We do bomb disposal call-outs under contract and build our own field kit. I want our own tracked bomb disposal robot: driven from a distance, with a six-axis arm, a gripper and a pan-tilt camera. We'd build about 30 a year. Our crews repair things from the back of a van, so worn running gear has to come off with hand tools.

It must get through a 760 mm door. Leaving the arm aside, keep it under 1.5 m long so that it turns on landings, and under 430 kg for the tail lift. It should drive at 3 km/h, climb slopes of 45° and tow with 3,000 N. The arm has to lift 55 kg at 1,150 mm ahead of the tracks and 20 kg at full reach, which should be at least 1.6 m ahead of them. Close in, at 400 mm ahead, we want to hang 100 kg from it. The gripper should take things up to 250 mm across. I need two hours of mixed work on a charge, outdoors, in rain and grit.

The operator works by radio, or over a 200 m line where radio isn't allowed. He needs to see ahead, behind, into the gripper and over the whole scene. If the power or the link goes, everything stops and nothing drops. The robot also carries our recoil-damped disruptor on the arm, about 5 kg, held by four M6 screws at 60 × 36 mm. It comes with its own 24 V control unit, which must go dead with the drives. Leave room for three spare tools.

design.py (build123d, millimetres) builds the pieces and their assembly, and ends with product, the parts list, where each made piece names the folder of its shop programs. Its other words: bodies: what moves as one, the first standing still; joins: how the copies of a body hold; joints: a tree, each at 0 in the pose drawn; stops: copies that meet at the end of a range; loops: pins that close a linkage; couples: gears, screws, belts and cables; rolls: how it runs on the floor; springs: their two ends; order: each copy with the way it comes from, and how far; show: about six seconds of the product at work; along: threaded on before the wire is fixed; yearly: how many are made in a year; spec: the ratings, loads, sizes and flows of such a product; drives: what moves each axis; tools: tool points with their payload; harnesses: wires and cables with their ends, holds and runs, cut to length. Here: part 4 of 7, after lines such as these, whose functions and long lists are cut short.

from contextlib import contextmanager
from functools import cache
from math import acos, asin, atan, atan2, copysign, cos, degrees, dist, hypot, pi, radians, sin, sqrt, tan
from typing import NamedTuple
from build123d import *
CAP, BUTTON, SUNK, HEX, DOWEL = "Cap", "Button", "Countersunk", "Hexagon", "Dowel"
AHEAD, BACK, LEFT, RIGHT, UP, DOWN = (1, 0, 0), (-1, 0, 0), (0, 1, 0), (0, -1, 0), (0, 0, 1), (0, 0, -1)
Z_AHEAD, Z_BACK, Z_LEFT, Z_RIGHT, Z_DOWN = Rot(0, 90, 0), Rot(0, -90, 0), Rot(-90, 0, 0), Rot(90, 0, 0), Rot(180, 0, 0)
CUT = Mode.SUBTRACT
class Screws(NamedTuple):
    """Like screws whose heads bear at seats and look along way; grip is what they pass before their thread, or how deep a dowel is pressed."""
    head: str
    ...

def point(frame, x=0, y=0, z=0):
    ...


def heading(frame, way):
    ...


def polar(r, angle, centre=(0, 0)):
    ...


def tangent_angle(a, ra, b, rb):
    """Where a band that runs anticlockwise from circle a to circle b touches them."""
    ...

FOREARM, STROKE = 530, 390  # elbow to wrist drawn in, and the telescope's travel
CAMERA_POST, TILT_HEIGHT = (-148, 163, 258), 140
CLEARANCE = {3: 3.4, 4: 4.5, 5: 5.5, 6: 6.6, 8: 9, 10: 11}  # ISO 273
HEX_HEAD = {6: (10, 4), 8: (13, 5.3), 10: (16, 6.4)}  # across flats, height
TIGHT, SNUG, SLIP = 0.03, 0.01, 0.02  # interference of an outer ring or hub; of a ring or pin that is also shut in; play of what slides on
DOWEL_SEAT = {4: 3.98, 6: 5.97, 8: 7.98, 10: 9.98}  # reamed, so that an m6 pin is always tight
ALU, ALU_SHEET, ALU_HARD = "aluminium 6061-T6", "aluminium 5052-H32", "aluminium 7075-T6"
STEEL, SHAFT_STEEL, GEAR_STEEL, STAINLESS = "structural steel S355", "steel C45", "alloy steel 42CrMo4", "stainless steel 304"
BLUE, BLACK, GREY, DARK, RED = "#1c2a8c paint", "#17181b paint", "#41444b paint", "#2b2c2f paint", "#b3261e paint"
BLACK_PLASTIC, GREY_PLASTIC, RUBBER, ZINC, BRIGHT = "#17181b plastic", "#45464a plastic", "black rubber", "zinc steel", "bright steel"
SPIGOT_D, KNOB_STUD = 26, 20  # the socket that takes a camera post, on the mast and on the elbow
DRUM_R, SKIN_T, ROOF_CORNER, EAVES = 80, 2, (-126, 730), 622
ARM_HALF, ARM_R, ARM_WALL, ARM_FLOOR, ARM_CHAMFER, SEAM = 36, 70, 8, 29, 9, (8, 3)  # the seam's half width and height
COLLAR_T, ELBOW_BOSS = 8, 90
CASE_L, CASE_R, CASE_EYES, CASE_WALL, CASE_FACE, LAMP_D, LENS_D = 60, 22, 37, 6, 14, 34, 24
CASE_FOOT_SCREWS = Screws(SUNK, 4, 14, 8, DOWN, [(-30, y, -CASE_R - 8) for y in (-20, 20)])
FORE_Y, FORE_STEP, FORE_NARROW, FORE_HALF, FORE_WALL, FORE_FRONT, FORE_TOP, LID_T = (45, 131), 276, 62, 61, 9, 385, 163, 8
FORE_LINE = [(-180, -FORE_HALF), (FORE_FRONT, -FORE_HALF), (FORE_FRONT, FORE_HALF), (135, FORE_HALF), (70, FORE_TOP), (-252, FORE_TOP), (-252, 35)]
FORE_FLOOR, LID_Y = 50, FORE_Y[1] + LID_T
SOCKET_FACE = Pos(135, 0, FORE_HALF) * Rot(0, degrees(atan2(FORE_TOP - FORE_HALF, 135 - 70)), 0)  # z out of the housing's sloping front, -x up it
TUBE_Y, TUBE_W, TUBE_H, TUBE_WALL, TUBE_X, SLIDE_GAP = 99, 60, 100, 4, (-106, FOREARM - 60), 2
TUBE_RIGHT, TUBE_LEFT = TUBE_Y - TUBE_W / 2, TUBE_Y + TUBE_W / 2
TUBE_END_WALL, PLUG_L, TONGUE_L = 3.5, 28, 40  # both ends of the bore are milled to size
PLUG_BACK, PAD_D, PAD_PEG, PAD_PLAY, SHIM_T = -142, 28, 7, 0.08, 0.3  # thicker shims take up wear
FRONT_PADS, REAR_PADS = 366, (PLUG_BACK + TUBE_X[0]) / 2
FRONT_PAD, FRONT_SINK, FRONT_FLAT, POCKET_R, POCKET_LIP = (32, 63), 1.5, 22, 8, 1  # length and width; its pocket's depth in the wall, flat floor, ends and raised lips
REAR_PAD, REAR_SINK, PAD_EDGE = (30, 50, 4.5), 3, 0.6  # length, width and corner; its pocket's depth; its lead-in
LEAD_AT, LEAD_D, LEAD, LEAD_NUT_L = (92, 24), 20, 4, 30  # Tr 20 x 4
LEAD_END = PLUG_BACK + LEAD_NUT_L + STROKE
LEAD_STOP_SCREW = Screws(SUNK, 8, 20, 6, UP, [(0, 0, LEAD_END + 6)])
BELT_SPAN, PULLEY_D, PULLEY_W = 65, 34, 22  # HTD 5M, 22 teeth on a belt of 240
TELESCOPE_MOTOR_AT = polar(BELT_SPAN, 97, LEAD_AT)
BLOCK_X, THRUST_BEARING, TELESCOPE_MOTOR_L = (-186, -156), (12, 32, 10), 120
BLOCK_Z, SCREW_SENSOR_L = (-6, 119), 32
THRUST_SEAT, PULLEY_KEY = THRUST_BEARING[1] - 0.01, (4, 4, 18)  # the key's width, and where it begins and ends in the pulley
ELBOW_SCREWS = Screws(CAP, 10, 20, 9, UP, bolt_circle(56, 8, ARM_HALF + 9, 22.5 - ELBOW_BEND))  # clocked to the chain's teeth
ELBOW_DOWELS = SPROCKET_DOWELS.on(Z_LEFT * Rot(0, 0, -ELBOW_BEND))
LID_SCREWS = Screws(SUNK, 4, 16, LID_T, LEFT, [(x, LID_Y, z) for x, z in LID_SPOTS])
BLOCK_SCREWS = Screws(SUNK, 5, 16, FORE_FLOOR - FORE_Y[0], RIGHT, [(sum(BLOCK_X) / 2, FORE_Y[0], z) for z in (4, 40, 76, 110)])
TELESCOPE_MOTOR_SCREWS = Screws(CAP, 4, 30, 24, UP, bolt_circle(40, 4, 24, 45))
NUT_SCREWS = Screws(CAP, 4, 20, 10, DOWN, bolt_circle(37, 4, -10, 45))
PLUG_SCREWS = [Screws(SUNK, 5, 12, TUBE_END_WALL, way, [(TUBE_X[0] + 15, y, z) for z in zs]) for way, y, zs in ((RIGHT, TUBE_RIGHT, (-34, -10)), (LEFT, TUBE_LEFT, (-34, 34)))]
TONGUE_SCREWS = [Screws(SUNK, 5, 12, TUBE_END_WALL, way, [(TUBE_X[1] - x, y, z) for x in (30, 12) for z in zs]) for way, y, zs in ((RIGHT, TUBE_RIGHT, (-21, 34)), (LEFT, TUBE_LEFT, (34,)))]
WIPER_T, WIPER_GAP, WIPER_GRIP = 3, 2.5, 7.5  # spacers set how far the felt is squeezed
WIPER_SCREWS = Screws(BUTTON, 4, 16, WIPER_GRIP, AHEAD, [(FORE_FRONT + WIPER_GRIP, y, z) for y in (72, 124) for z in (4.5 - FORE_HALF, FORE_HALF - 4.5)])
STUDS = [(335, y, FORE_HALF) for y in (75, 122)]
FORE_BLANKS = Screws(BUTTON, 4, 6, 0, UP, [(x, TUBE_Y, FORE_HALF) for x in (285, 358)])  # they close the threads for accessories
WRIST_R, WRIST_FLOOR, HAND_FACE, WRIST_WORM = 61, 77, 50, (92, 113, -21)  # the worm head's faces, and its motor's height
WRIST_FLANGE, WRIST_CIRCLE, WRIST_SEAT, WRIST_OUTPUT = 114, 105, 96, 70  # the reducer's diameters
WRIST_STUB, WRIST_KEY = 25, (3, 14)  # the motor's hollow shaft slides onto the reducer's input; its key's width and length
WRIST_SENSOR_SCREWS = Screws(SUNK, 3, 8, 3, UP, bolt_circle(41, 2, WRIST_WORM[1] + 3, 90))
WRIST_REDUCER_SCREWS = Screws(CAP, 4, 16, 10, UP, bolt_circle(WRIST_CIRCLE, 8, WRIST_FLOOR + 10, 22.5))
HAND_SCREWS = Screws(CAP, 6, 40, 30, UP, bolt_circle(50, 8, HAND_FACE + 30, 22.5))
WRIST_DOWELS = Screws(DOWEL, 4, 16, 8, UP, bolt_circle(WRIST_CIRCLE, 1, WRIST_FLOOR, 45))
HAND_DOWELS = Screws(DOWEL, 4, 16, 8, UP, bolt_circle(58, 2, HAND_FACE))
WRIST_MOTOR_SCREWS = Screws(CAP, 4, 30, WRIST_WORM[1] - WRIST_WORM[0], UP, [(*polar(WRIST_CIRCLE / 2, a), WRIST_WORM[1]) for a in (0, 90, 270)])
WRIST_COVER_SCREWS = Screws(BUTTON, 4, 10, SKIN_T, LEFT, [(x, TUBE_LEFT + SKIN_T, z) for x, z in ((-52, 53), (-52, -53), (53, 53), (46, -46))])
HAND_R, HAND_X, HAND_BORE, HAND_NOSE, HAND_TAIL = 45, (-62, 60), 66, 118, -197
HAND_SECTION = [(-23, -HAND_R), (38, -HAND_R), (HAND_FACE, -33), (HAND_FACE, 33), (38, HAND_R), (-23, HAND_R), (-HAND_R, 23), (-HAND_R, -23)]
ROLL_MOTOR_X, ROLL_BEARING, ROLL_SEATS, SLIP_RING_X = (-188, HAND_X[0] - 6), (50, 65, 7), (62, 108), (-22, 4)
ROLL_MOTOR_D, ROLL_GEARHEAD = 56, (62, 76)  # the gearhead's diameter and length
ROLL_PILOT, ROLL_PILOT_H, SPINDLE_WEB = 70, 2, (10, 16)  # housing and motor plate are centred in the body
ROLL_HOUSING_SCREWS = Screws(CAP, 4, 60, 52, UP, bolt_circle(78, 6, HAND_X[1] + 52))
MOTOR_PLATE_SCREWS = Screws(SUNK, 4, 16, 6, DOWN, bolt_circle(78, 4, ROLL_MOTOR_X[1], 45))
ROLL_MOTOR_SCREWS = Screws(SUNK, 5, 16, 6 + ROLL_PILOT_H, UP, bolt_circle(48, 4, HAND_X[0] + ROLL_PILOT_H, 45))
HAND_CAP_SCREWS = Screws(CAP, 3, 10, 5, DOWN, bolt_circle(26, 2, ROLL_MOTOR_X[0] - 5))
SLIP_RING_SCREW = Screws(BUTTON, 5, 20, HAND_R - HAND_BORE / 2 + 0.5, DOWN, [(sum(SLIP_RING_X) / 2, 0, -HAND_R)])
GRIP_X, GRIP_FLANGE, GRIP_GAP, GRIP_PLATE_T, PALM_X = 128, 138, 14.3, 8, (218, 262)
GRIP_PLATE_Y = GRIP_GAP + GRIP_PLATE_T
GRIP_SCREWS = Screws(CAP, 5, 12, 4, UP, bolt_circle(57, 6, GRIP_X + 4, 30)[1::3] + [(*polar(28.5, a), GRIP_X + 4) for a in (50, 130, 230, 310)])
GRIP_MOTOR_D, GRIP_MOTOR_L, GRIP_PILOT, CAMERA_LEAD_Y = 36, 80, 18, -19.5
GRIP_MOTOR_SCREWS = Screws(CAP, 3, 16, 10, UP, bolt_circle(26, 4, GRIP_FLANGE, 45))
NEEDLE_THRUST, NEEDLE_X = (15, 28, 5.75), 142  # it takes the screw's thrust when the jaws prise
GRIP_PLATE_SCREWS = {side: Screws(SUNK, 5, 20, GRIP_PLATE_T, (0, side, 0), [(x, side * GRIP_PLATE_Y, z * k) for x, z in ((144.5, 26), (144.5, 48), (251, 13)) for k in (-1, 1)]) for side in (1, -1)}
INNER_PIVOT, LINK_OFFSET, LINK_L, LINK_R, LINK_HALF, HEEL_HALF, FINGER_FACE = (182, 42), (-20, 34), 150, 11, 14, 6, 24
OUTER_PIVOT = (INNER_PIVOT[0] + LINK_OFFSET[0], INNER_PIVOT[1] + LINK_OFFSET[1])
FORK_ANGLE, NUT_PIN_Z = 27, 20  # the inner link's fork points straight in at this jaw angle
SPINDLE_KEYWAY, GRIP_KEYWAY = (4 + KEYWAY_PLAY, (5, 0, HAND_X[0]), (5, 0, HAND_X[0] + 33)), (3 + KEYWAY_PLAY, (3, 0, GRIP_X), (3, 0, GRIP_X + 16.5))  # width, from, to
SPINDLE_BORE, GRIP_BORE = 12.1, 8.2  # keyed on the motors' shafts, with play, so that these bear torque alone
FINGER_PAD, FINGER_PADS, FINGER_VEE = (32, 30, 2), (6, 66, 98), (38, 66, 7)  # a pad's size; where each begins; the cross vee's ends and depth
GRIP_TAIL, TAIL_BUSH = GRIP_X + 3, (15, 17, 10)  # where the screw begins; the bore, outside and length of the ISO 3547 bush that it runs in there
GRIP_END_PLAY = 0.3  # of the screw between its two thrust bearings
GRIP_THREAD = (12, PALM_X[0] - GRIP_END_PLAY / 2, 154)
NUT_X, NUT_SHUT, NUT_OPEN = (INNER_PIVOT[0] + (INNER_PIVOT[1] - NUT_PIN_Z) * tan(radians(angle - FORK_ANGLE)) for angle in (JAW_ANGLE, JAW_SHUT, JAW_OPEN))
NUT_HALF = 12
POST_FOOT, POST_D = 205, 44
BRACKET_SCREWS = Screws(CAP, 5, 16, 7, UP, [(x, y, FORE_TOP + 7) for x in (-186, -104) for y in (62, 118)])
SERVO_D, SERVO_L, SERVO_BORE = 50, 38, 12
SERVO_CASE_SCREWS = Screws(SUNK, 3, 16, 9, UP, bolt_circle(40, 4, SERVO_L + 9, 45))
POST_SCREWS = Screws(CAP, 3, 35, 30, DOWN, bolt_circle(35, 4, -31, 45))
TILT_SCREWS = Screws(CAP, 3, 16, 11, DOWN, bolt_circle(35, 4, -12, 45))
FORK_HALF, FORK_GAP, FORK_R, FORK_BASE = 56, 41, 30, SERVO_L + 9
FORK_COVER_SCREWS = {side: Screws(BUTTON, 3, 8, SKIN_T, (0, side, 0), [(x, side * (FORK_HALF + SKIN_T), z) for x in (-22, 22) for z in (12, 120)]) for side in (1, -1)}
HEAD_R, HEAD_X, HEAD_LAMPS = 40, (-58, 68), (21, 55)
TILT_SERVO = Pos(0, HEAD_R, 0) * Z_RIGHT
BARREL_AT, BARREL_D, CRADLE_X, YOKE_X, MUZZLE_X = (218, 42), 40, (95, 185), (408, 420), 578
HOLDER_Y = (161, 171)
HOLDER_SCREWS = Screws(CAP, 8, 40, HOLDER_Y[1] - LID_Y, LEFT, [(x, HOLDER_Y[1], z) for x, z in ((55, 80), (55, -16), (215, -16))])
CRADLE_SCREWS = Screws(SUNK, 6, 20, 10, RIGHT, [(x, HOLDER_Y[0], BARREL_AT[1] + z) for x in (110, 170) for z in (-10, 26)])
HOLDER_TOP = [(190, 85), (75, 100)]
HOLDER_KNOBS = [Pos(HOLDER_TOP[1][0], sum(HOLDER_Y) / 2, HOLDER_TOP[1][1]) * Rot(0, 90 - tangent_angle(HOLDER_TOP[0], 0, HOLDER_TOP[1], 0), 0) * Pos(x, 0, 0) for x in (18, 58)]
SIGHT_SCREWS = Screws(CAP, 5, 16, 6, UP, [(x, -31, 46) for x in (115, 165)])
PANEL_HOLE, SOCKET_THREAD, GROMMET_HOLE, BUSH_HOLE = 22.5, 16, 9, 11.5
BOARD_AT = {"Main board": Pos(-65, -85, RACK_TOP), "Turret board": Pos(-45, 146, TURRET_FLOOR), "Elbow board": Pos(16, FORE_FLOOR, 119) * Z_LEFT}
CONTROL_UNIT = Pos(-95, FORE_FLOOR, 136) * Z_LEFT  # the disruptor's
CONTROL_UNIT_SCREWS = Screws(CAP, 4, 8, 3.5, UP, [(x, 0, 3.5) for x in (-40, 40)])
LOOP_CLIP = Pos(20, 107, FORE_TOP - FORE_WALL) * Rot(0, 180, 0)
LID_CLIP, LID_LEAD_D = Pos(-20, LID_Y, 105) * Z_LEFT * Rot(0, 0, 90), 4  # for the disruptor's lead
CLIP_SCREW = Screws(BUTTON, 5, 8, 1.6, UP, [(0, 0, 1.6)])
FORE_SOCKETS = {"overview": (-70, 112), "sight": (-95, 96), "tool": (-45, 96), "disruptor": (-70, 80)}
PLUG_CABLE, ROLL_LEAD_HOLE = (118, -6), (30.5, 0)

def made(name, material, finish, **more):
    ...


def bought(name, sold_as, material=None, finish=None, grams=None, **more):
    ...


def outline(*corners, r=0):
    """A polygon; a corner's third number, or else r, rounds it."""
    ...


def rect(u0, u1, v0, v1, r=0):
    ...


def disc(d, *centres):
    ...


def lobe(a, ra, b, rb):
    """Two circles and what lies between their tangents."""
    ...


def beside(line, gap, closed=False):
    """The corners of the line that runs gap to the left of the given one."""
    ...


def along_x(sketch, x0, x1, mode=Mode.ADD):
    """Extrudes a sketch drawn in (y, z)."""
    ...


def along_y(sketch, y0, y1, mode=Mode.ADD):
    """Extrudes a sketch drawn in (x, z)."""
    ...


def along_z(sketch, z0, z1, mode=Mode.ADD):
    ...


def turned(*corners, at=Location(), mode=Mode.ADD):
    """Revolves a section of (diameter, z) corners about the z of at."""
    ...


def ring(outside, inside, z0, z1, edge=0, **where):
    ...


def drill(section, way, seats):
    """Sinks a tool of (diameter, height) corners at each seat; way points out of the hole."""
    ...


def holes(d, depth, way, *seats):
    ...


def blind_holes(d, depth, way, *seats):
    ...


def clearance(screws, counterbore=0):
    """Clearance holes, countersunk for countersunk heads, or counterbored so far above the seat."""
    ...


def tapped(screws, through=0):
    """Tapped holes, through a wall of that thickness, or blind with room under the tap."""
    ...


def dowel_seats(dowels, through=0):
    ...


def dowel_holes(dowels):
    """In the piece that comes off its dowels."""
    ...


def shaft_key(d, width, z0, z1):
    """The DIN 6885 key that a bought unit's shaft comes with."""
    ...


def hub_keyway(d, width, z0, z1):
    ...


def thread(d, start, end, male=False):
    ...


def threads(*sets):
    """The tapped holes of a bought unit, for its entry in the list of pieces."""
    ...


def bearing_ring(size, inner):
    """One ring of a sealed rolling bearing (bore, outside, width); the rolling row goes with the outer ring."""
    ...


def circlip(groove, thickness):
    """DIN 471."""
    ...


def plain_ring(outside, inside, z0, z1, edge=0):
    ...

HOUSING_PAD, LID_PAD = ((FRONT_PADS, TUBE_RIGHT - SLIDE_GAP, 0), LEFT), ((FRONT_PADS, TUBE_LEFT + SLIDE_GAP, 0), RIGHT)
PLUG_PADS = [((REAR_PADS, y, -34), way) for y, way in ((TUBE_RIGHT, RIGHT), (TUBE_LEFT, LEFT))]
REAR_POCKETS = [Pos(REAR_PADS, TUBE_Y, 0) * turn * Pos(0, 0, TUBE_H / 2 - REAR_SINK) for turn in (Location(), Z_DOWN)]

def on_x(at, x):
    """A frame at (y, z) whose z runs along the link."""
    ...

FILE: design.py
@made("Forearm housing", ALU, BLACK)
def make_forearm_housing():
    room, lane = beside(FORE_LINE, FORE_WALL, closed=True), FORE_HALF - FORE_WALL
    with BuildPart() as housing:
        along_y(outline(*FORE_LINE[:3], (*FORE_LINE[3], 11), *FORE_LINE[4:]), *FORE_Y)
        along_z(rect(FORE_STEP, FORE_FRONT, FORE_Y[0], FORE_NARROW), -FORE_HALF, FORE_HALF, CUT)  # the hand swings past here
        along_y(disc(ELBOW_BOSS), ARM_HALF, FORE_Y[0])
        along_y(outline(room[0], (400, -lane, 0), (400, lane, 0), *room[3:], r=11), TUBE_RIGHT - SLIDE_GAP, FORE_Y[1], CUT)
        for x0, x1 in ((-139, -11), (11, 145)):  # the upper slideway runs on into the top wall
            along_y(rect(x0, x1, lane, lane + 6), FORE_FLOOR, 112)
        along_y(outline((95, lane + 6), (130, lane + 6), (114, lane + 31)), FORE_FLOOR, 112)
        along_y(outline(room[0], (-150, -lane), (-150, lane + 6), (room[3][0] + 6 * (room[4][0] - room[3][0]) / (room[4][1] - room[3][1]), lane + 6), *room[4:], r=11), FORE_FLOOR, FORE_Y[1], CUT)
        for x0, x1 in ((-135, -52), (52, 265)):
            along_y(rect(x0, x1, -18, 44, 11), FORE_FLOOR, FORE_Y[1], CUT)
        pocket, across = FRONT_FLAT / 2 + POCKET_R, (TUBE_RIGHT - SLIDE_GAP, FORE_Y[1])
        for side in (1, -1):
            along_y(rect(FRONT_PADS - pocket - POCKET_R, FORE_FRONT, side * (lane - POCKET_LIP), side * lane), *across)
        along_y(rect(FRONT_PADS - 3 * pocket, FRONT_PADS - pocket, -lane, lane, POCKET_R), *across, CUT)
        along_y(rect(FRONT_PADS - pocket, FRONT_PADS + pocket, -lane - FRONT_SINK, lane + FRONT_SINK, POCKET_R), *across, CUT)
        along_y(disc(76), FORE_Y[0], FORE_Y[1], CUT)
        along_y(rect(-11, 11, 0, 70), FORE_FLOOR, FORE_Y[1], CUT)  # cable way
        along_y(disc(34), ARM_HALF, FORE_Y[0], CUT)
        clearance(ELBOW_SCREWS.on(Z_LEFT))
        dowel_holes(ELBOW_DOWELS)
        clearance(BLOCK_SCREWS)
        tapped(LID_SCREWS)
        tapped(WIPER_SCREWS)
        tapped(BRACKET_SCREWS, FORE_WALL)
        tapped(FORE_BLANKS, FORE_WALL)
        holes(6, FORE_WALL, UP, *STUDS)
        holes(5, FORE_WALL, DOWN, point(LOOP_CLIP))
        tapped(board_screws("Elbow board").on(BOARD_AT["Elbow board"]), FORE_FLOOR - FORE_Y[0])
        tapped(CONTROL_UNIT_SCREWS.on(CONTROL_UNIT), FORE_FLOOR - FORE_Y[0])
        holes(PAD_PEG, FORE_WALL, HOUSING_PAD[1], HOUSING_PAD[0])
        holes(SOCKET_THREAD, FORE_WALL, heading(SOCKET_FACE, UP), *[point(SOCKET_FACE, *spot) for spot in FORE_SOCKETS.values()])
    return housing.part


@made("Forearm lid", ALU, BLACK)
def make_forearm_lid():
    with BuildPart() as lid:
        along_y(outline(*[(min(x, FORE_FRONT), z) for x, z in beside(FORE_LINE, -1, closed=True)], r=2), FORE_Y[1], LID_Y)
        clearance(LID_SCREWS)
        tapped(HOLDER_SCREWS, LID_T)
        tapped(CLIP_SCREW.on(LID_CLIP), LID_T)
        holes(PAD_PEG, LID_T, LID_PAD[1], LID_PAD[0])
    return lid.part


@made("Slide pad", "acetal (POM)", BLACK_PLASTIC)
def make_slide_pad():
    """It guides the tube sideways, and the tube shuts it in."""
    peg, face = PAD_PEG + 0.08, SLIDE_GAP - PAD_PLAY
    with BuildPart() as pad:
        turned((0, -3.3), (peg - 1, -3.3), (peg, -3), (peg, 0), (PAD_D, 0), (PAD_D, face - 0.6), (PAD_D - 2, face), (0, face))
    return pad.part


@made("Front wear pad", "acetal (POM)", BLACK_PLASTIC)
def make_front_wear_pad():
    """As wide as the tube. With the lid off, it and its shim slide out of their pocket sideways."""
    (length, width), cradle = FRONT_PAD, FRONT_FLAT / 2 + POCKET_R
    with BuildPart() as pad:
        along_y(rect(-cradle, cradle, 0, 3 * POCKET_R, POCKET_R) & rect(-length / 2, length / 2, 0, FRONT_SINK + SLIDE_GAP - SHIM_T - PAD_PLAY), -width / 2, width / 2)
    return pad.part


@made("Front pad shim", STAINLESS, "stainless steel")
def make_front_pad_shim():
    with BuildPart() as shim:
        along_z(rect(-FRONT_FLAT / 2, FRONT_FLAT / 2, -FRONT_PAD[1] / 2, FRONT_PAD[1] / 2, 1), 0, SHIM_T)
    return shim.part


def rear_pocket(wider=0):
    length, width, corner = REAR_PAD
    return rect(-length / 2 - wider, length / 2 + wider, -width / 2 - wider, width / 2 + wider, corner + wider)


@made("Rear wear pad", "acetal (POM)", BLACK_PLASTIC)
def make_rear_wear_pad():
    with BuildPart() as pad:
        along_z(rear_pocket(TIGHT), 0, REAR_SINK + SLIDE_GAP - SHIM_T - PAD_PLAY)
        chamfer(pad.faces().sort_by(Axis.Z)[-1].edges(), PAD_EDGE)
    return pad.part


@made("Rear pad shim", STAINLESS, "stainless steel")
def make_rear_pad_shim():
    with BuildPart() as shim:
        along_z(rear_pocket(-0.2), 0, SHIM_T)
    return shim.part


@bought("Accessory stud", "quick-release mounting stud M6", "stainless steel", "stainless steel", 14, threads=[thread(6, (0, 0, 0), (0, 0, -8), male=True)])
def make_accessory_stud():
    """A tool's bracket latches in its groove; it carries no current."""
    with BuildPart() as stud:
        turned((0, -8), (6, -8), (6, 0), (11, 0), (11, 4), (7, 4), (7, 7), (11, 7), (11, 14), (7, 17), (0, 17))
    return stud.part


def mouth_frame(x0, x1, gap, hole):
    with BuildPart() as frame:
        along_x(rect(FORE_NARROW, LID_Y, -FORE_HALF - 1, FORE_HALF + 1, 3), x0, x1)
        along_x(rect(TUBE_RIGHT - gap, TUBE_LEFT + gap, -TUBE_H / 2 - gap, TUBE_H / 2 + gap, TUBE_WALL), x0, x1, CUT)
        holes(hole, WIPER_GRIP, AHEAD, *WIPER_SCREWS.seats)
    return frame.part


@made("Wiper", "felt", "grey felt")
def make_wiper():
    return mouth_frame(FORE_FRONT, FORE_FRONT + WIPER_T, 0, 7)


@made("Wiper frame", ALU_SHEET, DARK)
def make_wiper_frame():
    return mouth_frame(FORE_FRONT + WIPER_GAP, FORE_FRONT + WIPER_GRIP, 1, CLEARANCE[4])


@bought("Wiper spacer", "spacer sleeve 7 x 4.3 x 2.5", "brass", "nickel", 0.5)
def make_wiper_spacer():
    return plain_ring(7, 4.3, 0, WIPER_GAP)


@made("Telescope tube", ALU, "aluminium")
def make_telescope_tube():
    with BuildPart() as tube:
        along_x(rect(TUBE_RIGHT, TUBE_LEFT, -TUBE_H / 2, TUBE_H / 2, TUBE_WALL), *TUBE_X)
        along_x(tube_bore(TUBE_WALL, 0), *TUBE_X, CUT)
        along_x(tube_bore(TUBE_END_WALL, 5.5), TUBE_X[0], TUBE_X[0] + PLUG_L + 1, CUT)
        along_x(tube_bore(TUBE_END_WALL, 5.5), TUBE_X[1] - TONGUE_L - 1, TUBE_X[1], CUT)
        for screws in PLUG_SCREWS + TONGUE_SCREWS:
            clearance(screws)
    return tube.part


def tube_bore(inset, r):
    return rect(TUBE_RIGHT + inset, TUBE_LEFT - inset, inset - TUBE_H / 2, TUBE_H / 2 - inset, r)


@made("Telescope plug", ALU, "aluminium")
def make_telescope_plug():
    with BuildPart() as plug:
        along_x(rect(TUBE_RIGHT, TUBE_LEFT, -TUBE_H / 2, TUBE_H / 2, TUBE_WALL), PLUG_BACK, TUBE_X[0])
        along_x(tube_bore(TUBE_END_WALL + 0.05, 6), TUBE_X[0], TUBE_X[0] + PLUG_L)
        along_x(disc(28, LEAD_AT), PLUG_BACK, 0, CUT)
        along_x(disc(9, PLUG_CABLE), PLUG_BACK, 0, CUT)
        tapped(NUT_SCREWS.on(on_x(LEAD_AT, PLUG_BACK)))
        for screws in PLUG_SCREWS:
            tapped(screws)
        for seat, way in PLUG_PADS:
            blind_holes(PAD_PEG, 6, way, seat)
        for pocket in REAR_POCKETS:
            extrude(pocket * rear_pocket(), REAR_SINK, dir=heading(pocket, UP), mode=CUT)
    return plug.part


LEAD_SCREW = "lead screw Tr 20 x 4 with machined ends and flanged bronze nut"
TELESCOPE_MOTOR = "planetary gear motor 52, 24 V 200 W, 9 to 1, 330 rpm, with encoder and CAN amplifier"
ANGULAR_BEARING = "angular contact ball bearing 7201, 12 x 32 x 10"


def pulley_key(z0, z1, mode=Mode.ADD):
    along_z(rect(-PULLEY_KEY[0] / 2, PULLEY_KEY[0] / 2, 3.5, 3.5 + PULLEY_KEY[0]), z0, z1, mode)


@bought("Pulley key", "parallel key DIN 6885 B 4 x 4 x 14", "steel", BRIGHT, 2)
def make_pulley_key():
    with BuildPart() as key:
        pulley_key(*PULLEY_KEY[1:])
    return key.part


@bought("Lead screw", LEAD_SCREW, "steel", BRIGHT, 930, threads=[thread(6, (0, 0, BLOCK_X[0] - PULLEY_W + 1), (0, 0, BLOCK_X[0] - 4)), *threads(LEAD_STOP_SCREW)])
def make_lead_screw():
    end, collar = BLOCK_X[0] - PULLEY_W + 1, BLOCK_X[1]
    with BuildPart() as screw:
        turned((6, end), (12, end), (12, BLOCK_X[0]), (12 + SNUG, BLOCK_X[0]), (12 + SNUG, collar), (17, collar), (17, collar + 2), (LEAD_D, collar + 3), (LEAD_D, LEAD_END - 2), (LEAD_D - 4, LEAD_END), (0, LEAD_END), (0, end + 17), (6, end + 17))
        pulley_key(*[BLOCK_X[0] - z for z in PULLEY_KEY[1:]], CUT)
        tapped(LEAD_STOP_SCREW)
    return screw.part


@bought("Lead nut", LEAD_SCREW, "bronze", "bronze", 170)
def make_lead_nut():
    with BuildPart() as nut:
        turned((LEAD_D + 0.1, -10), (45, -10), (45, 0), (27.9, 0), (27.9, LEAD_NUT_L), (LEAD_D + 0.1, LEAD_NUT_L))
        clearance(NUT_SCREWS)
    return nut.part


@made("Lead screw stop", STAINLESS, "stainless steel")
def make_lead_screw_stop():
    with BuildPart() as stop:  # the nut meets it at full stroke
        along_z(disc(26), LEAD_END, LEAD_END + LEAD_STOP_SCREW.grip)
        clearance(LEAD_STOP_SCREW)
    return stop.part


@bought("Bearing spacer", "ground steel spacer 12 x 18 x 10 with magnetic code track", "steel", "ground steel", 11)
def make_bearing_spacer():
    """As long as the block's web, so that the pulley's screw clamps the inner rings and not the balls."""
    return plain_ring(18, 12.05, BLOCK_X[0] + THRUST_BEARING[2], BLOCK_X[1] - THRUST_BEARING[2])


@bought("Lead screw sensor", "absolute magnetic read head M8 x 32, multi-turn, 5 V 0.2 W", "stainless steel", "stainless steel", 10, threads=[thread(8, (0, 0, 0), (0, 0, SCREW_SENSOR_L), male=True)])
def make_lead_screw_sensor():
    return plain_ring(8, 0, 0, SCREW_SENSOR_L, 0.6)


@bought("Sensor nut", "ISO4035 M8", finish=ZINC)
def make_sensor_nut():
    return thin_nut(8, HEX_HEAD[8][0])


@bought("Thrust bearing outer ring", ANGULAR_BEARING, "bearing steel", "ground steel", 25)
def make_thrust_bearing_outer_ring():
    return bearing_ring(THRUST_BEARING, inner=False)


@bought("Thrust bearing inner ring", ANGULAR_BEARING, "bearing steel", "ground steel", 12)
def make_thrust_bearing_inner_ring():
    return bearing_ring(THRUST_BEARING, inner=True)


@made("Bearing block", ALU, "aluminium")
def make_bearing_block():
    seat, width = THRUST_SEAT, THRUST_BEARING[2]
    with BuildPart() as block:
        along_x(rect(FORE_FLOOR, 112, *BLOCK_Z, 2), *BLOCK_X)
        holes(8, LEAD_AT[1] - BLOCK_Z[0], DOWN, (sum(BLOCK_X) / 2, LEAD_AT[0], BLOCK_Z[0]))
        along_x(disc(27, LEAD_AT), *BLOCK_X, CUT)
        for x in (BLOCK_X[0], BLOCK_X[1] - width):
            along_x(disc(seat, LEAD_AT), x, x + width, CUT)
        along_x(disc(28, TELESCOPE_MOTOR_AT), *BLOCK_X, CUT)
        clearance(TELESCOPE_MOTOR_SCREWS.on(Pos(BLOCK_X[1], *TELESCOPE_MOTOR_AT) * Z_BACK), 6)
        tapped(BLOCK_SCREWS)
    return block.part


def gear_motor(d, length, pilot, shaft, *screw_sets):
    """A round gear motor behind its face at z = 0."""
    with BuildPart() as motor:
        turned((shaft + 0.1, 2), (pilot - 0.05, 2), (pilot - 0.05, 0), (d, 0), (d, 1 - length), (d - 2, -length), (0, -length), (0, -20.1), (shaft + 0.1, -20.1))
        for screws in screw_sets:
            tapped(screws)
    return motor.part


@bought("Telescope motor", TELESCOPE_MOTOR, "steel", BLACK, 1250, threads=threads(TELESCOPE_MOTOR_SCREWS))
def make_telescope_motor():
    return gear_motor(52, TELESCOPE_MOTOR_L, 28, 12, TELESCOPE_MOTOR_SCREWS)


@bought("Telescope motor shaft", TELESCOPE_MOTOR, "steel", BRIGHT, 90)
def make_telescope_motor_shaft():
    with BuildPart() as shaft:
        ring(12 + SNUG, 0, -20, 51, 0.5)
        shaft_key(12, 4, 32, 49)
    return shaft.part


def pulley(hub, bore=12):
    with BuildPart() as wheel:
        turned((bore, 0), (18, 0), (18, 2), (39, 2), (39, 3.5), (PULLEY_D, 3.5), (PULLEY_D, 20.5), (39, 20.5), (39, PULLEY_W), (bore, PULLEY_W))
        if hub:
            ring(34, bore, PULLEY_W, PULLEY_W + hub)
            hub_keyway(12, 4, 0, PULLEY_W + hub)
        else:
            pulley_key(0, PULLEY_W, CUT)
    return wheel.part


@bought("Screw pulley", "timing pulley HTD 5M, 22 teeth, 15 wide, bore 12 with keyway", "aluminium", "aluminium", 45)
def make_screw_pulley():
    return pulley(0)


@bought("Slip pulley", "timing pulley HTD 5M, 22 teeth, on a friction slip clutch 7 N m, bore 12 with keyway and set screw", "steel", "blackened steel", 160)
def make_slip_pulley():
    return pulley(12)


@bought("Pulley washer", "thick washer DIN 7349 M6", "steel", ZINC, 5)
def make_pulley_washer():
    return plain_ring(17, 6.4, 0, 3)


@bought("Telescope belt", "timing belt HTD 240-5M-15", "rubber CR", RUBBER, 15)
def make_telescope_belt():
    x = BLOCK_X[0] - 19.5
    with BuildPart() as belt:
        along_x(lobe(LEAD_AT, PULLEY_D / 2 + 2, TELESCOPE_MOTOR_AT, PULLEY_D / 2 + 2), x, x + 15)
        along_x(lobe(LEAD_AT, PULLEY_D / 2, TELESCOPE_MOTOR_AT, PULLEY_D / 2), x, x + 15, CUT)
    return belt.part


# ---------------------------------------------------------------- wrist
WRIST_REDUCER = "hollow cycloidal reducer 114 x 42, 99 to 1, 125 N m at 15 rpm, 240 N m at 1.7 rpm, 280 N m peak, through-bolted output on a sealed crossed roller bearing"
WRIST_MOTOR = "flat worm gear motor 24 V 100 W, 3000 rpm, 18 to 1, keyed hollow shaft with slip clutch, brake, encoder and CAN amplifier"
ROLL_MOTOR = "planetary gear motor 62, 24 V 90 W, 300 to 1, 50 N m, 75 N m peak, with brake, slip clutch, absolute encoder on its output and CAN amplifier"
THIN_BEARING = "thin section bearing 50 x 65 x 7, sealed, clearance C3"
SLIP_RING = "through-bore slip ring 20 x 42, 8 ways, 10 A"


@made("Wrist block", ALU, DARK)
def make_wrist_block():
    back, tongue = TUBE_X[1] - FOREARM, TUBE_X[1] - FOREARM - TONGUE_L
    with BuildPart() as block:
        along_y(outline((back, -WRIST_R), (WRIST_R, -WRIST_R, 30), (WRIST_R, WRIST_R, 6), (back, WRIST_R)), TUBE_RIGHT, TUBE_LEFT)
        along_x(tube_bore(TUBE_END_WALL + 0.05, 6), tongue, back)
        along_y(disc(WRIST_FLANGE + 2), WRIST_FLOOR, TUBE_LEFT, CUT)
        along_y(disc(WRIST_SEAT), TUBE_RIGHT, WRIST_FLOOR, CUT)
        holes(18, 1.5, AHEAD, (WRIST_R, TUBE_Y, 8))
        along_y(rect(tongue, 0, WRIST_WORM[2] - 21, WRIST_WORM[2] + 21), 81, TUBE_LEFT, CUT)  # for the motor
        along_y(rect(tongue, 0, -10, 20), 112, TUBE_LEFT, CUT)  # cable way
        tapped(WRIST_REDUCER_SCREWS.on(Z_LEFT), WRIST_FLOOR - TUBE_RIGHT)
        dowel_seats(WRIST_DOWELS.on(Z_LEFT), WRIST_FLOOR - TUBE_RIGHT)
        tapped(WRIST_COVER_SCREWS)
        for screws in TONGUE_SCREWS:
            tapped(screws.on(Pos(-FOREARM, 0, 0)))
    return block.part


@made("Wrist cover", ALU_SHEET, DARK)
def make_wrist_cover():
    back = TUBE_X[1] - FOREARM
    with BuildPart() as cover:
        along_y(outline((back, -WRIST_R), (WRIST_R, -WRIST_R, 30), (WRIST_R, WRIST_R, 6), (back, WRIST_R), r=2), TUBE_LEFT, TUBE_LEFT + SKIN_T)
        clearance(WRIST_COVER_SCREWS)
    return cover.part


@bought("Wrist reducer housing", WRIST_REDUCER, "steel", "#6f6850 paint", 1300, threads=threads(WRIST_MOTOR_SCREWS))
def make_wrist_reducer_housing():
    with BuildPart() as housing:
        ring(WRIST_SEAT - 0.04, WRIST_OUTPUT + 0.1, HAND_FACE + 2, WRIST_FLOOR + 2, 2)
        ring(WRIST_FLANGE, WRIST_OUTPUT + 0.1, WRIST_FLOOR, WRIST_WORM[0])
        clearance(WRIST_REDUCER_SCREWS, 5)
        tapped(WRIST_MOTOR_SCREWS)
        dowel_holes(WRIST_DOWELS)
    return housing.part


@bought("Wrist reducer output", WRIST_REDUCER, "steel", BRIGHT, 780)
def make_wrist_reducer_output():
    with BuildPart() as output:  # its middle tube keeps the cable off the input
        turned((12, HAND_FACE), (WRIST_OUTPUT, HAND_FACE), (WRIST_OUTPUT, WRIST_FLOOR + 10), (28.1, WRIST_FLOOR + 10), (28.1, 56), (19, 56), (19, WRIST_WORM[1] + 3), (12, WRIST_WORM[1] + 3, 2))
        clearance(HAND_SCREWS, 7)
        dowel_holes(HAND_DOWELS)
    return output.part


@bought("Wrist reducer input", WRIST_REDUCER, "steel", BRIGHT, 90)
def make_wrist_reducer_input():
    d, foot, shoulder, tip, (width, length) = WRIST_STUB - SLIP, 56.1, WRIST_WORM[0] - 0.5, WRIST_WORM[1] - 3, WRIST_KEY
    with BuildPart() as shaft:
        turned((0, foot), (28, foot), (28, shoulder), (d, shoulder), (d, tip - 0.5), (d - 1, tip), (0, tip))
        shaft_key(WRIST_STUB, width, tip - 2 - length, tip - 2)
        along_z(disc(20), foot, tip, CUT)
    return shaft.part


@bought("Wrist motor", WRIST_MOTOR, "aluminium", BLACK, 940, threads=threads(WRIST_SENSOR_SCREWS))
def make_wrist_motor():
    low, high, drop = WRIST_WORM
    with BuildPart() as motor:
        along_z(disc(WRIST_FLANGE), low, high)
        along_z(disc(WRIST_OUTPUT + 0.1 - SLIP), low - 3, low)  # its pilot
        turned((0, 20), (20, 20), (20, 58), (40, 58), (40, 183), (0, 183), at=Pos(0, -drop, (low + high) / 2) * Z_BACK)
        along_z(disc(32.1), low - 3, high, CUT)
        clearance(WRIST_MOTOR_SCREWS)
        tapped(WRIST_SENSOR_SCREWS)
    return motor.part


@bought("Wrist motor shaft", WRIST_MOTOR, "bronze", "bronze", 51)
def make_wrist_motor_shaft():
    low, high = WRIST_WORM[0], WRIST_WORM[1] - 2
    with BuildPart() as shaft:
        turned((WRIST_STUB + 1, low), (32, low), (32, high), (WRIST_STUB, high), (WRIST_STUB, low + 0.5))
        hub_keyway(WRIST_STUB, WRIST_KEY[0], low, high)
    return shaft.part


@bought("Wrist sensor", "flat absolute ring encoder 19 x 50 x 3, 5 V 0.2 W", "aluminium", DARK, 12)
def make_wrist_sensor():
    with BuildPart() as sensor:  # it reads the reducer's middle tube, which turns with the hand
        ring(50, 19.6, WRIST_WORM[1], WRIST_WORM[1] + WRIST_SENSOR_SCREWS.grip)
        clearance(WRIST_SENSOR_SCREWS)
    return sensor.part


@made("Hand body", ALU, GREY)
def make_hand_body():
    with BuildPart() as body:
        along_x(outline(*HAND_SECTION, r=14), *HAND_X)
        along_x(disc(HAND_BORE), *HAND_X, CUT)
        along_x(disc(ROLL_PILOT), HAND_X[1] - ROLL_PILOT_H - 0.5, HAND_X[1], CUT)
        holes(16, 25, LEFT, (0, HAND_FACE, 0))
        tapped(HAND_SCREWS.on(Z_LEFT))
        dowel_seats(HAND_DOWELS.on(Z_LEFT))
        tapped(ROLL_HOUSING_SCREWS.on(Z_AHEAD))
        tapped(MOTOR_PLATE_SCREWS.on(Z_AHEAD))
        clearance(SLIP_RING_SCREW)
    return body.part


@made("Roll motor plate", ALU, GREY)
def make_roll_motor_plate():
    with BuildPart() as plate:
        along_x(outline(*HAND_SECTION, r=14), ROLL_MOTOR_X[1], HAND_X[0])
        along_x(disc(HAND_BORE - 0.1) & rect(-HAND_R, 24, -HAND_R, HAND_R), HAND_X[0], HAND_X[0] + ROLL_PILOT_H)
        along_x(disc(24), ROLL_MOTOR_X[1], 0, CUT)
        along_x(disc(BUSH_HOLE, ROLL_LEAD_HOLE), ROLL_MOTOR_X[1], 0, CUT)  # for the motor's lead
        clearance(MOTOR_PLATE_SCREWS.on(Z_AHEAD))
        clearance(ROLL_MOTOR_SCREWS.on(Z_AHEAD))
    return plate.part


HAND_CAP_ROWS = [(ROLL_MOTOR_X[1], HAND_R, HAND_FACE, 22, 12, 14), (-112, 43, 47, 22, 13, 18), (-150, 34, 35, 19, 19, 30), (HAND_TAIL + 9, 33, 33, 19, 19, 30), (HAND_TAIL, 26, 26, 15, 15, 23)]


@made("Hand cap", "PA12", "#41444b plastic")
def make_hand_cap():
    """Rows: x, half height, left face, the right and the left corners' chamfer, and their rounding."""
    def section(x, r, face, right, left, blend, wall):
        corners = [(right - r, -r), (face - left, -r), (face, left - r), (face, r - left), (face - left, r), (right - r, r), (-r, r - right), (-r, right - r)]
        return Plane.YZ.offset(x) * outline(*beside(corners, wall, closed=True), r=blend - wall)

    with BuildPart() as cap:
        loft([section(*row, 0) for row in HAND_CAP_ROWS], ruled=True)
        loft([section(*row, 3) for row in HAND_CAP_ROWS[:-1]], ruled=True, mode=CUT)
        clearance(HAND_CAP_SCREWS.on(Z_AHEAD), 4)
    return cap.part


ROLL_MOTOR_HOLES = [screws.on(Pos(0, 0, -ROLL_MOTOR_X[1])) for screws in (ROLL_MOTOR_SCREWS, HAND_CAP_SCREWS)]


@bought("Roll motor", ROLL_MOTOR, "steel", BLACK, 1850, threads=threads(*ROLL_MOTOR_HOLES))
def make_roll_motor():
    (d, head), length = ROLL_GEARHEAD, ROLL_MOTOR_X[1] - ROLL_MOTOR_X[0]
    with BuildPart() as motor:
        add(gear_motor(d, length, 24, 12, *ROLL_MOTOR_HOLES))
        ring(d, ROLL_MOTOR_D, -length, -head, mode=CUT)
    return motor.part


@bought("Roll motor shaft", ROLL_MOTOR, "steel", BRIGHT, 60)
def make_roll_motor_shaft():
    with BuildPart() as shaft:
        ring(12, 0, -20, 40, 0.5)
        ring(15, 0, 2.1, 9.9)  # shoulder
        shaft_key(12, 4, 10, 38)
    return shaft.part


@made("Roll housing", ALU, GREY)
def make_roll_housing():
    seat, width, pilot, back = ROLL_BEARING[1] - SNUG, ROLL_BEARING[2], ROLL_PILOT - 0.04, HAND_X[1] - ROLL_PILOT_H
    with BuildPart() as housing:
        turned((seat + 1, back), (pilot - 0.6, back), (pilot, back + 0.3), (pilot, HAND_X[1]), (2 * HAND_R, HAND_X[1]), (2 * HAND_R, HAND_NOSE - 1), (2 * HAND_R - 2, HAND_NOSE),
               (seat + 1, HAND_NOSE), (seat, HAND_NOSE - 0.5), (seat, ROLL_SEATS[1]), (62, ROLL_SEATS[1]), (62, ROLL_SEATS[0] + width), (seat, ROLL_SEATS[0] + width), (seat, back + 0.5))
        clearance(ROLL_HOUSING_SCREWS, 6)
    return housing.part


@bought("Roll bearing outer ring", THIN_BEARING, "bearing steel", "ground steel", 32)
def make_roll_bearing_outer_ring():
    return bearing_ring(ROLL_BEARING, inner=False)


@bought("Roll bearing inner ring", THIN_BEARING, "bearing steel", "ground steel", 20)
def make_roll_bearing_inner_ring():
    return bearing_ring(ROLL_BEARING, inner=True)


@bought("Spindle circlip", "external circlip DIN 471 50 x 2", "spring steel", "blackened steel", 10, flexible=True)
def make_spindle_circlip():
    return circlip(47, 2)


def keyway(width, start, end):
    """A slot through the wall of a hollow shaft's end, for the key of a motor's shaft."""
    along_x(lobe(start[1:], width / 2, end[1:], width / 2), start[0], 12, CUT)


@made("Roll spindle", ALU_HARD, GREY)
def make_roll_spindle():
    d, tail, clip, shoulder = ROLL_BEARING[0] + SNUG, HAND_X[0] + 4, ROLL_SEATS[0], ROLL_SEATS[1] + ROLL_BEARING[2]
    back, floor = SPINDLE_WEB
    with BuildPart() as spindle:
        turned((0, tail), (19, tail), (20 + TIGHT, tail + 0.5), (20 + TIGHT, back), (d - 1, back), (d, back + 0.5), (d, clip - 2.15), (47, clip - 2.15), (47, clip), (d, clip), (d, shoulder),
               (54, shoulder), (54, HAND_NOSE + 1), (68, HAND_NOSE + 1), (68, GRIP_X), (42, GRIP_X), (42, floor), (0, floor))
        blind_holes(SPINDLE_BORE, 34, DOWN, (0, 0, tail))
        keyway(*SPINDLE_KEYWAY)
        holes(7, floor - back, DOWN, (0, -15, back))  # for the slip ring's leads
        tapped(GRIP_SCREWS, GRIP_X - HAND_NOSE - 1)
    return spindle.part


@bought("Keyway ring", "hardened inner ring IR 20 x 25 x 30", "bearing steel", "ground steel", 40)
def make_keyway_ring():
    """Keeps the spindle's slotted tail from spreading under the key."""
    return plain_ring(25, 20, 0, 30, 0.3)


@bought("Slip ring stator", SLIP_RING, "PA6", BLACK_PLASTIC, 40, threads=threads(SLIP_RING_SCREW))
def make_slip_ring_stator():
    with BuildPart() as stator:
        along_x(rect(-5, 5, 0.4 - HAND_BORE / 2, -20), *SLIP_RING_X)
        tapped(SLIP_RING_SCREW._replace(grip=12))
        along_x(disc(42) - disc(38.1), *SLIP_RING_X)
    return stator.part


@bought("Slip ring rotor", SLIP_RING, "PA6", "brass", 35)
def make_slip_ring_rotor():
    with BuildPart() as rotor:
        ring(38, 20, *SLIP_RING_X, at=Z_AHEAD)
    return rotor.part


# ---------------------------------------------------------------- gripper
GRIP_MOTOR = "planetary gear motor 36, 24 V 70 W, 60 rpm, 8 N m, 12 N m peak, with encoder, CAN amplifier and a socket of 8 ways, 4 of them led through"
GRIP_MOTOR_HOLES = GRIP_MOTOR_SCREWS.on(Pos(0, 0, -GRIP_X))


@bought("Gripper motor", GRIP_MOTOR, "steel", BLACK, 500, threads=threads(GRIP_MOTOR_HOLES))
def make_gripper_motor():
    return gear_motor(GRIP_MOTOR_D, GRIP_MOTOR_L, GRIP_PILOT, 8, GRIP_MOTOR_HOLES)


@bought("Gripper motor shaft", GRIP_MOTOR, "steel", BRIGHT, 15)
def make_gripper_motor_shaft():
    with BuildPart() as shaft:
        ring(8, 0, -20, 17, 0.4)
        shaft_key(8, 3, 3.5, 16)
    return shaft.part


@made("Gripper base", ALU, GREY)
def make_gripper_base():
    with BuildPart() as base:
        along_x(outline((-GRIP_GAP, -55), (GRIP_GAP, -55), (40, -20, 20), (40, 20, 20), (GRIP_GAP, 55), (-GRIP_GAP, 55), (-40, 20, 20), (-40, -20, 20)), GRIP_X, GRIP_FLANGE)
        along_x(rect(-GRIP_GAP, GRIP_GAP, -55, 55), GRIP_FLANGE, 150)
        along_x(disc(GRIP_PILOT), GRIP_X, GRIP_TAIL, CUT)
        along_x(disc(TAIL_BUSH[1]), GRIP_TAIL, 150, CUT)
        along_x(rect(-GRIP_GAP, GRIP_GAP, -GRIP_GAP, GRIP_GAP), NEEDLE_X, 150, CUT)
        along_x(disc(5.5, (CAMERA_LEAD_Y, 0)), GRIP_X, GRIP_FLANGE, CUT)  # for the camera's lead
        clearance(GRIP_SCREWS.on(Z_AHEAD), 6)
        clearance(GRIP_MOTOR_SCREWS.on(Z_AHEAD), NEEDLE_X - GRIP_FLANGE)
        tapped(GRIP_PLATE_SCREWS[1], 2 * GRIP_GAP)
    return base.part


def gripper_plate(side):
    half = [(GRIP_FLANGE, 58, 4), (156, 96, 12), (PALM_X[1], 36, 6)]
    along_y(outline(*[(x, -z, r) for x, z, r in half], *half[::-1]), side * GRIP_GAP, side * GRIP_PLATE_Y)
    holes(DOWEL_SEAT[10], GRIP_PLATE_T, (0, side, 0), *[(x, side * GRIP_PLATE_Y, z * k) for x, z in (INNER_PIVOT, OUTER_PIVOT) for k in (-1, 1)])
    clearance(GRIP_PLATE_SCREWS[side])


GRIP_CAMERA = Pos(232, -GRIP_PLATE_Y - CASE_R, 0) * Z_RIGHT


@made("Gripper plate left", ALU, GREY)
def make_gripper_plate_left():
    with BuildPart() as plate:
        gripper_plate(1)
    return plate.part


@made("Gripper plate right", ALU, GREY)
def make_gripper_plate_right():
    with BuildPart() as plate:
        gripper_plate(-1)
        along_y(lobe((130, 0), 7, (152, 0), 7), -GRIP_PLATE_Y, 0, CUT)  # for the camera's lead
        clearance(CASE_FOOT_SCREWS.on(GRIP_CAMERA))
    return plate.part


@made("Palm block", ALU, GREY)
def make_palm_block():
    back = NUT_OPEN + NUT_HALF  # the nut stops here, with its pins still in the forks
    with BuildPart() as palm:
        along_x(rect(-GRIP_GAP, GRIP_GAP, -20, 20), back, PALM_X[1])
        along_x(disc(22.25), back, PALM_X[0] + 9, CUT)
        along_x(disc(12), *PALM_X, CUT)
        tapped(GRIP_PLATE_SCREWS[1], 2 * GRIP_GAP)
    return palm.part

@bought("Gripper needle bearing", "needle thrust bearing AXK 1528 with washers AS and GS, 15 x 28 x 5.75, static 36 kN", "bearing steel", "ground steel", 17)
def make_gripper_needle_bearing():
    bore, outside, width = NEEDLE_THRUST
    return plain_ring(outside, bore, 0, width, 0.3)


@bought("Gripper thrust bearing", "thrust ball bearing 8 x 22 x 9, banded, static 11 kN", "bearing steel", "ground steel", 16)
def make_gripper_thrust_bearing():
    return plain_ring(22, 8, 0, 9, 0.3)


@bought("Gripper bush", "sintered bronze bush 8 x 12 x 12", "sintered bronze", "bronze", 5)
def make_gripper_bush():
    return plain_ring(12, 8, 0, 12, 0.3)


@bought("Gripper tail bush", "wrapped bronze bush 15 x 17 x 10 with grease pockets, ISO 3547", "phosphor bronze", "bronze", 4.4)
def make_gripper_tail_bush():
    """It keeps the nut's side force off the motor's shaft when a load lies on one finger. It is sold oversize, and takes its size from the seat."""
    bore, outside, length = TAIL_BUSH
    return plain_ring(outside, bore, 0, length, 0.3)


@made("Gripper screw", GEAR_STEEL, "steel", threads=[thread(GRIP_THREAD[0], (0, 0, GRIP_THREAD[2]), (0, 0, GRIP_THREAD[1]), male=True)])
def make_gripper_screw():
    tail, collar, journal = GRIP_TAIL, GRIP_THREAD[1], 7.96
    neck, flange = NEEDLE_THRUST[0] - 0.05, NEEDLE_X + NEEDLE_THRUST[2] + GRIP_END_PLAY / 2
    with BuildPart() as screw:  # M12, self-locking
        turned((0, tail), (neck - 1, tail), (neck, tail + 0.5), (neck, flange), (26, flange), (26, flange + 3), (12, flange + 3), (12, collar), (journal, collar), (journal, 240), (7, 240.5), (0, 240.5))
        blind_holes(GRIP_BORE, 15, DOWN, (0, 0, tail))
        keyway(*GRIP_KEYWAY)
    return screw.part


@made("Gripper nut", "phosphor bronze", "bronze", threads=[thread(12, (-NUT_HALF, 0, 0), (NUT_HALF, 0, 0))])
def make_gripper_nut():
    with BuildPart() as nut:
        along_x(rect(-LINK_HALF - 0.2, LINK_HALF + 0.2, -27, 27), -NUT_HALF, NUT_HALF)
        for side in (-1, 1):
            along_x(rect(-HEEL_HALF - 0.3, HEEL_HALF + 0.3, side * 9, side * 27), -NUT_HALF, NUT_HALF, CUT)
        along_x(disc(12), -NUT_HALF, NUT_HALF, CUT)
        along_y(disc(8, (0, NUT_PIN_Z), (0, -NUT_PIN_Z)), -15, 15, CUT)
    return nut.part


def finger_link():
    along_y(lobe((0, 0), LINK_R, (LINK_L, 0), LINK_R), -LINK_HALF, LINK_HALF)
    along_z(rect(LINK_L - 34, LINK_L + 30, -HEEL_HALF - 0.15, HEEL_HALF + 0.15, 5.5), -LINK_R, LINK_R, CUT)


def link_pivots():
    along_y(disc(10.03), -LINK_HALF, LINK_HALF, CUT)
    along_y(disc(DOWEL_SEAT[8], (LINK_L, 0)), -LINK_HALF, LINK_HALF, CUT)


@made("Outer finger link", ALU_HARD, GREY)
def make_outer_finger_link():
    with BuildPart() as link:
        finger_link()
        link_pivots()
    return link.part


@made("Inner finger link", GEAR_STEEL, "grey steel")
def make_inner_finger_link():
    fork = Rot(0, 0, -90 - FORK_ANGLE)
    with BuildPart() as link:
        finger_link()
        along_y(fork * outline((0, -LINK_R), (20, -LINK_R, 8), (30, -7, 1), (30, 7, 1), (20, LINK_R, 8), (polar(LINK_R / cos(radians(45 - FORK_ANGLE / 2)), 45 + FORK_ANGLE / 2)[0], LINK_R, 6),
                               polar(hypot(30, LINK_R), 90 + FORK_ANGLE - degrees(atan(LINK_R / 30))), (-5, 0)), -HEEL_HALF, HEEL_HALF)
        along_y(fork * lobe((21.5, 0), 4.05, (40, 0), 4.05), -HEEL_HALF, HEEL_HALF, CUT)
        link_pivots()
    return link.part


@made("Finger", GEAR_STEEL, GREY)
def make_finger():
    heel, face, (start, end, depth) = tangent_angle((22, 0), LINK_R, LINK_OFFSET, LINK_R), FINGER_PAD[2] - FINGER_FACE, FINGER_VEE
    with BuildPart() as finger:
        along_y(lobe((0, 0), LINK_R, LINK_OFFSET, LINK_R), -HEEL_HALF, HEEL_HALF)
        along_y(outline(polar(LINK_R, tangent_angle((0, 0), LINK_R, (6, face), 0)), (6, face), (start, face), ((start + end) / 2, face + depth, 8), (end, face), (130, face),
                        (130, -15), (88, -13, 8), (72, -4), (36, 0, 12), polar(LINK_R, heel, LINK_OFFSET), LINK_OFFSET), -LINK_HALF - 1, LINK_HALF + 1)
        for side in (-1, 1):
            along_y(rect(-40, 14, -30, 50), side * HEEL_HALF, side * 20, CUT)
        along_y(disc(8.03, (0, 0), LINK_OFFSET), -HEEL_HALF, HEEL_HALF, CUT)
    return finger.part


@made("Finger pad", "rubber NBR", RUBBER)
def make_finger_pad():
    length, width, t = FINGER_PAD
    with BuildPart() as pad:
        along_z(rect(0, length, -width / 2, width / 2, 1), 0, t)
    return pad.part


@bought("Link pin", "ISO2338 10x45")
def make_link_pin():
    return plain_ring(10, 0, 0, 45, 0.6)


@bought("Nut pin", "hardened dowel pin 8 m6 x 28, steel, ISO 8734", "hardened steel", "ground steel", 11)
def make_nut_pin():
    return plain_ring(8 + SNUG, 0, 0, 28, 0.5)


@bought("Finger pin", "ISO2338 8x28")
def make_finger_pin():
    return plain_ring(8, 0, 0, 28, 0.5)


# ---------------------------------------------------------------- overview camera
CAMERA_SERVO = "hollow-shaft servo actuator 50, 12 V 6 W, 2 N m, with encoder and CAN amplifier"


@made("Camera bracket", ALU, BLACK)
def make_camera_bracket():
    x, y, _ = CAMERA_POST
    with BuildPart() as bracket:
        along_z(rect(x - 46, x + 52, 52, 128, 4), FORE_TOP, FORE_TOP + 7)
        along_z(rect(x - 30, x + 30, 84, y + 28, 6), FORE_TOP + 7, POST_FOOT - 14)
        along_z(rect(x - 30, x + 30, 112, y + 28, 6), POST_FOOT - 14, POST_FOOT)
        holes(SPIGOT_D, 40, UP, (x, y, POST_FOOT))
        holes(6, 18, LEFT, (x, y + 28, POST_FOOT - 12))
        holes(6, 20, BACK, (x - 30, y, POST_FOOT - 12))
        clearance(BRACKET_SCREWS)
    return bracket.part


@made("Camera post", ALU, BLACK)
def make_camera_post():
    foot, spigot = POST_FOOT - CAMERA_POST[2], SPIGOT_D - 0.06
    with BuildPart() as post:
        turned((SERVO_BORE, foot - 38), (spigot - 2, foot - 38), (spigot, foot - 37), (spigot, foot), (POST_D, foot), (POST_D, -8), (SERVO_D + 2, -8), (SERVO_D + 2, -1), (SERVO_BORE, -1))
        clearance(POST_SCREWS, 22)
    return post.part


@bought("Camera servo", CAMERA_SERVO, "aluminium", BLACK, 150, threads=threads(SERVO_CASE_SCREWS))
def make_camera_servo():
    with BuildPart() as case:
        turned((43.1, 0), (SERVO_D - 0.1, 0), (SERVO_D - 0.1, SERVO_L), (SERVO_BORE, SERVO_L), (SERVO_BORE, 10.1), (43.1, 10.1))
        tapped(SERVO_CASE_SCREWS)
    return case.part


@bought("Camera servo output", CAMERA_SERVO, "steel", BRIGHT, 60, threads=threads(POST_SCREWS))
def make_camera_servo_output():
    with BuildPart() as output:
        ring(43, SERVO_BORE, -1, 10)
        tapped(POST_SCREWS)
    return output.part


def fork_side(y0, y1):
    along_y(rect(-FORK_R, FORK_R, 0, TILT_HEIGHT), y0, y1)
    along_y(disc(2 * FORK_R, (0, TILT_HEIGHT)), y0, y1)


@made("Camera fork", ALU, BLACK)
def make_camera_fork():
    with BuildPart() as fork:
        fork_side(-FORK_HALF, FORK_HALF)
        along_x(rect(-FORK_GAP, FORK_GAP, FORK_BASE, 250, 11), -FORK_R, FORK_R, CUT)
        along_z(disc(SERVO_D), 0, SERVO_L, CUT)
        along_z(disc(26), 0, SERVO_L + 7.5, CUT)
        holes(6.5, FORK_HALF, LEFT, (0, FORK_HALF, SERVO_L + 4))  # the wires cross to the left prong
        along_y(lobe((0, SERVO_L + 2), 8, (0, TILT_HEIGHT), 8), FORK_HALF - 9, FORK_HALF, CUT)  # and run up it
        along_y(disc(SERVO_BORE, (0, TILT_HEIGHT)), -FORK_HALF, FORK_HALF, CUT)
        clearance(SERVO_CASE_SCREWS)
        clearance(TILT_SCREWS.on(Pos(0, 0, TILT_HEIGHT) * TILT_SERVO), 4)
        for screws in FORK_COVER_SCREWS.values():
            tapped(screws)
    return fork.part


@made("Fork cover", ALU_SHEET, BLACK)
def make_fork_cover():
    with BuildPart() as cover:
        fork_side(FORK_HALF, FORK_HALF + SKIN_T)
        clearance(FORK_COVER_SCREWS[1])
    return cover.part


@bought("Tilt pin", "ISO2338 12x28")
def make_tilt_pin():
    return plain_ring(12, 0, 0, 28, 0.6)


@made("Camera head", "PA12", BLACK_PLASTIC)
def make_camera_head():
    back, front = HEAD_X
    screws, lamps = SERVO_CASE_SCREWS.on(TILT_SERVO), [(side * HEAD_LAMPS[0], HEAD_LAMPS[1]) for side in (-1, 1)]
    with BuildPart() as head:
        turned((0, back), (2 * HEAD_R, back, 12), (2 * HEAD_R, front, 5), (0, front), at=Z_AHEAD)
        along_x(disc(LAMP_D + 6, *lamps), 2, front + 2)
        along_x(rect(-HEAD_LAMPS[0], HEAD_LAMPS[0], 30, HEAD_LAMPS[1]), 8, front - 8)
        along_x(disc(LAMP_D + 0.3, *lamps), front - 21, front + 2, CUT)
        along_x(disc(38.3), 29, front, CUT)
        along_x(rect(-22, 22, 10, HEAD_LAMPS[1] + 4, 3), 31, front - 21, CUT)  # for the lamps' leads
        along_y(disc(SERVO_D + 0.3), HEAD_R - SERVO_L, HEAD_R, CUT)
        along_y(rect(-9, 33, -8, 8, 3), -14, HEAD_R - SERVO_L, CUT)  # for the camera's
        holes(SERVO_BORE + 0.2, 14, RIGHT, (0, -HEAD_R, 0))
        clearance(screws)
        drill([(7, 40), (7, 0)], screws.way, screws.seats)
    return head.part


@bought("Overview camera", "colour zoom camera 38 x 28, sealed, 12 V 3 W", "aluminium", "#39404e paint", 90)
def make_overview_camera():
    with BuildPart() as camera:
        turned((0, -26), (38, -26), (38, 1), (32, 1), (31, -2), (18, -0.5), (0, 0))
    return camera.part


@bought("Overview lamp", "LED spot lamp 34 x 22, sealed, 12 V 3 W", "aluminium", "chrome", 25)
def make_overview_lamp():
    with BuildPart() as lamp:
        turned((0, -23), (LAMP_D, -23), (LAMP_D, -1), (LAMP_D - 3, -1), (22, -6), (10, -9), (8, -5), (0, -4))
    return lamp.part


# ---------------------------------------------------------------- disruptor, a bought unit drawn from outside only, and its holder
DISRUPTOR = "recoil-damped disruptor"  # without its recoil travel


@made("Holder stand off", ALU, BLACK)
def make_holder_stand_off():
    return plain_ring(36, 9, 0, HOLDER_Y[0] - LID_Y, 0.5)


@made("Holder plate", ALU, BLACK)
def make_holder_plate():
    with BuildPart() as plate:
        along_y(outline((35, -36), (235, -36), (235, 10), *HOLDER_TOP, (35, 100), r=8), *HOLDER_Y)
        for knob in HOLDER_KNOBS:
            tapped(Screws(CAP, 6, KNOB_STUD, 0, UP, [(0, 0, 0)]).on(knob))
        clearance(HOLDER_SCREWS)
        clearance(CRADLE_SCREWS)
    return plate.part


CRADLE_HOLES = CRADLE_SCREWS.on(Pos(0, -BARREL_AT[0], -BARREL_AT[1]))


@bought("Disruptor cradle", DISRUPTOR, "aluminium", BLACK, 900, threads=threads(CRADLE_HOLES, SIGHT_SCREWS))
def make_disruptor_cradle():
    with BuildPart() as cradle:
        along_x(rect(HOLDER_Y[1] - BARREL_AT[0], 40, -40, 40, 8), *CRADLE_X)
        along_x(disc(BARREL_D), *CRADLE_X, CUT)
        tapped(CRADLE_HOLES)
        tapped(SIGHT_SCREWS)
    return cradle.part


@bought("Disruptor body", DISRUPTOR, "steel", "#23252c paint", 3600)
def make_disruptor_body():
    with BuildPart() as body:
        turned((0, 20), (48, 20), (48, CRADLE_X[0]), (BARREL_D, CRADLE_X[0]), (BARREL_D, YOKE_X[1]), (60, YOKE_X[1]), (68, YOKE_X[1] + 6), (68, MUZZLE_X - 22), (44, MUZZLE_X),
               (28, MUZZLE_X), (28, MUZZLE_X - 15), (0, MUZZLE_X - 15), at=Z_AHEAD)
        for _, y, z in [(0, *polar(1, 45 * k + 22.5)) for k in range(8)]:
            holes(17, 12, (0, y, z), *[(YOKE_X[1] + x, 35 * y, 35 * z) for x in (30, 70, 110)])
    return body.part


@bought("Disruptor yoke", DISRUPTOR, "aluminium", "grey steel", 130)
def make_disruptor_yoke():
    with BuildPart() as yoke:
        along_x(outline((-40, -40), (10, -40), (40, -10), (40, 40), (-10, 40), (-40, 10), r=4), *YOKE_X)
        along_x(disc(BARREL_D), *YOKE_X, CUT)
    return yoke.part
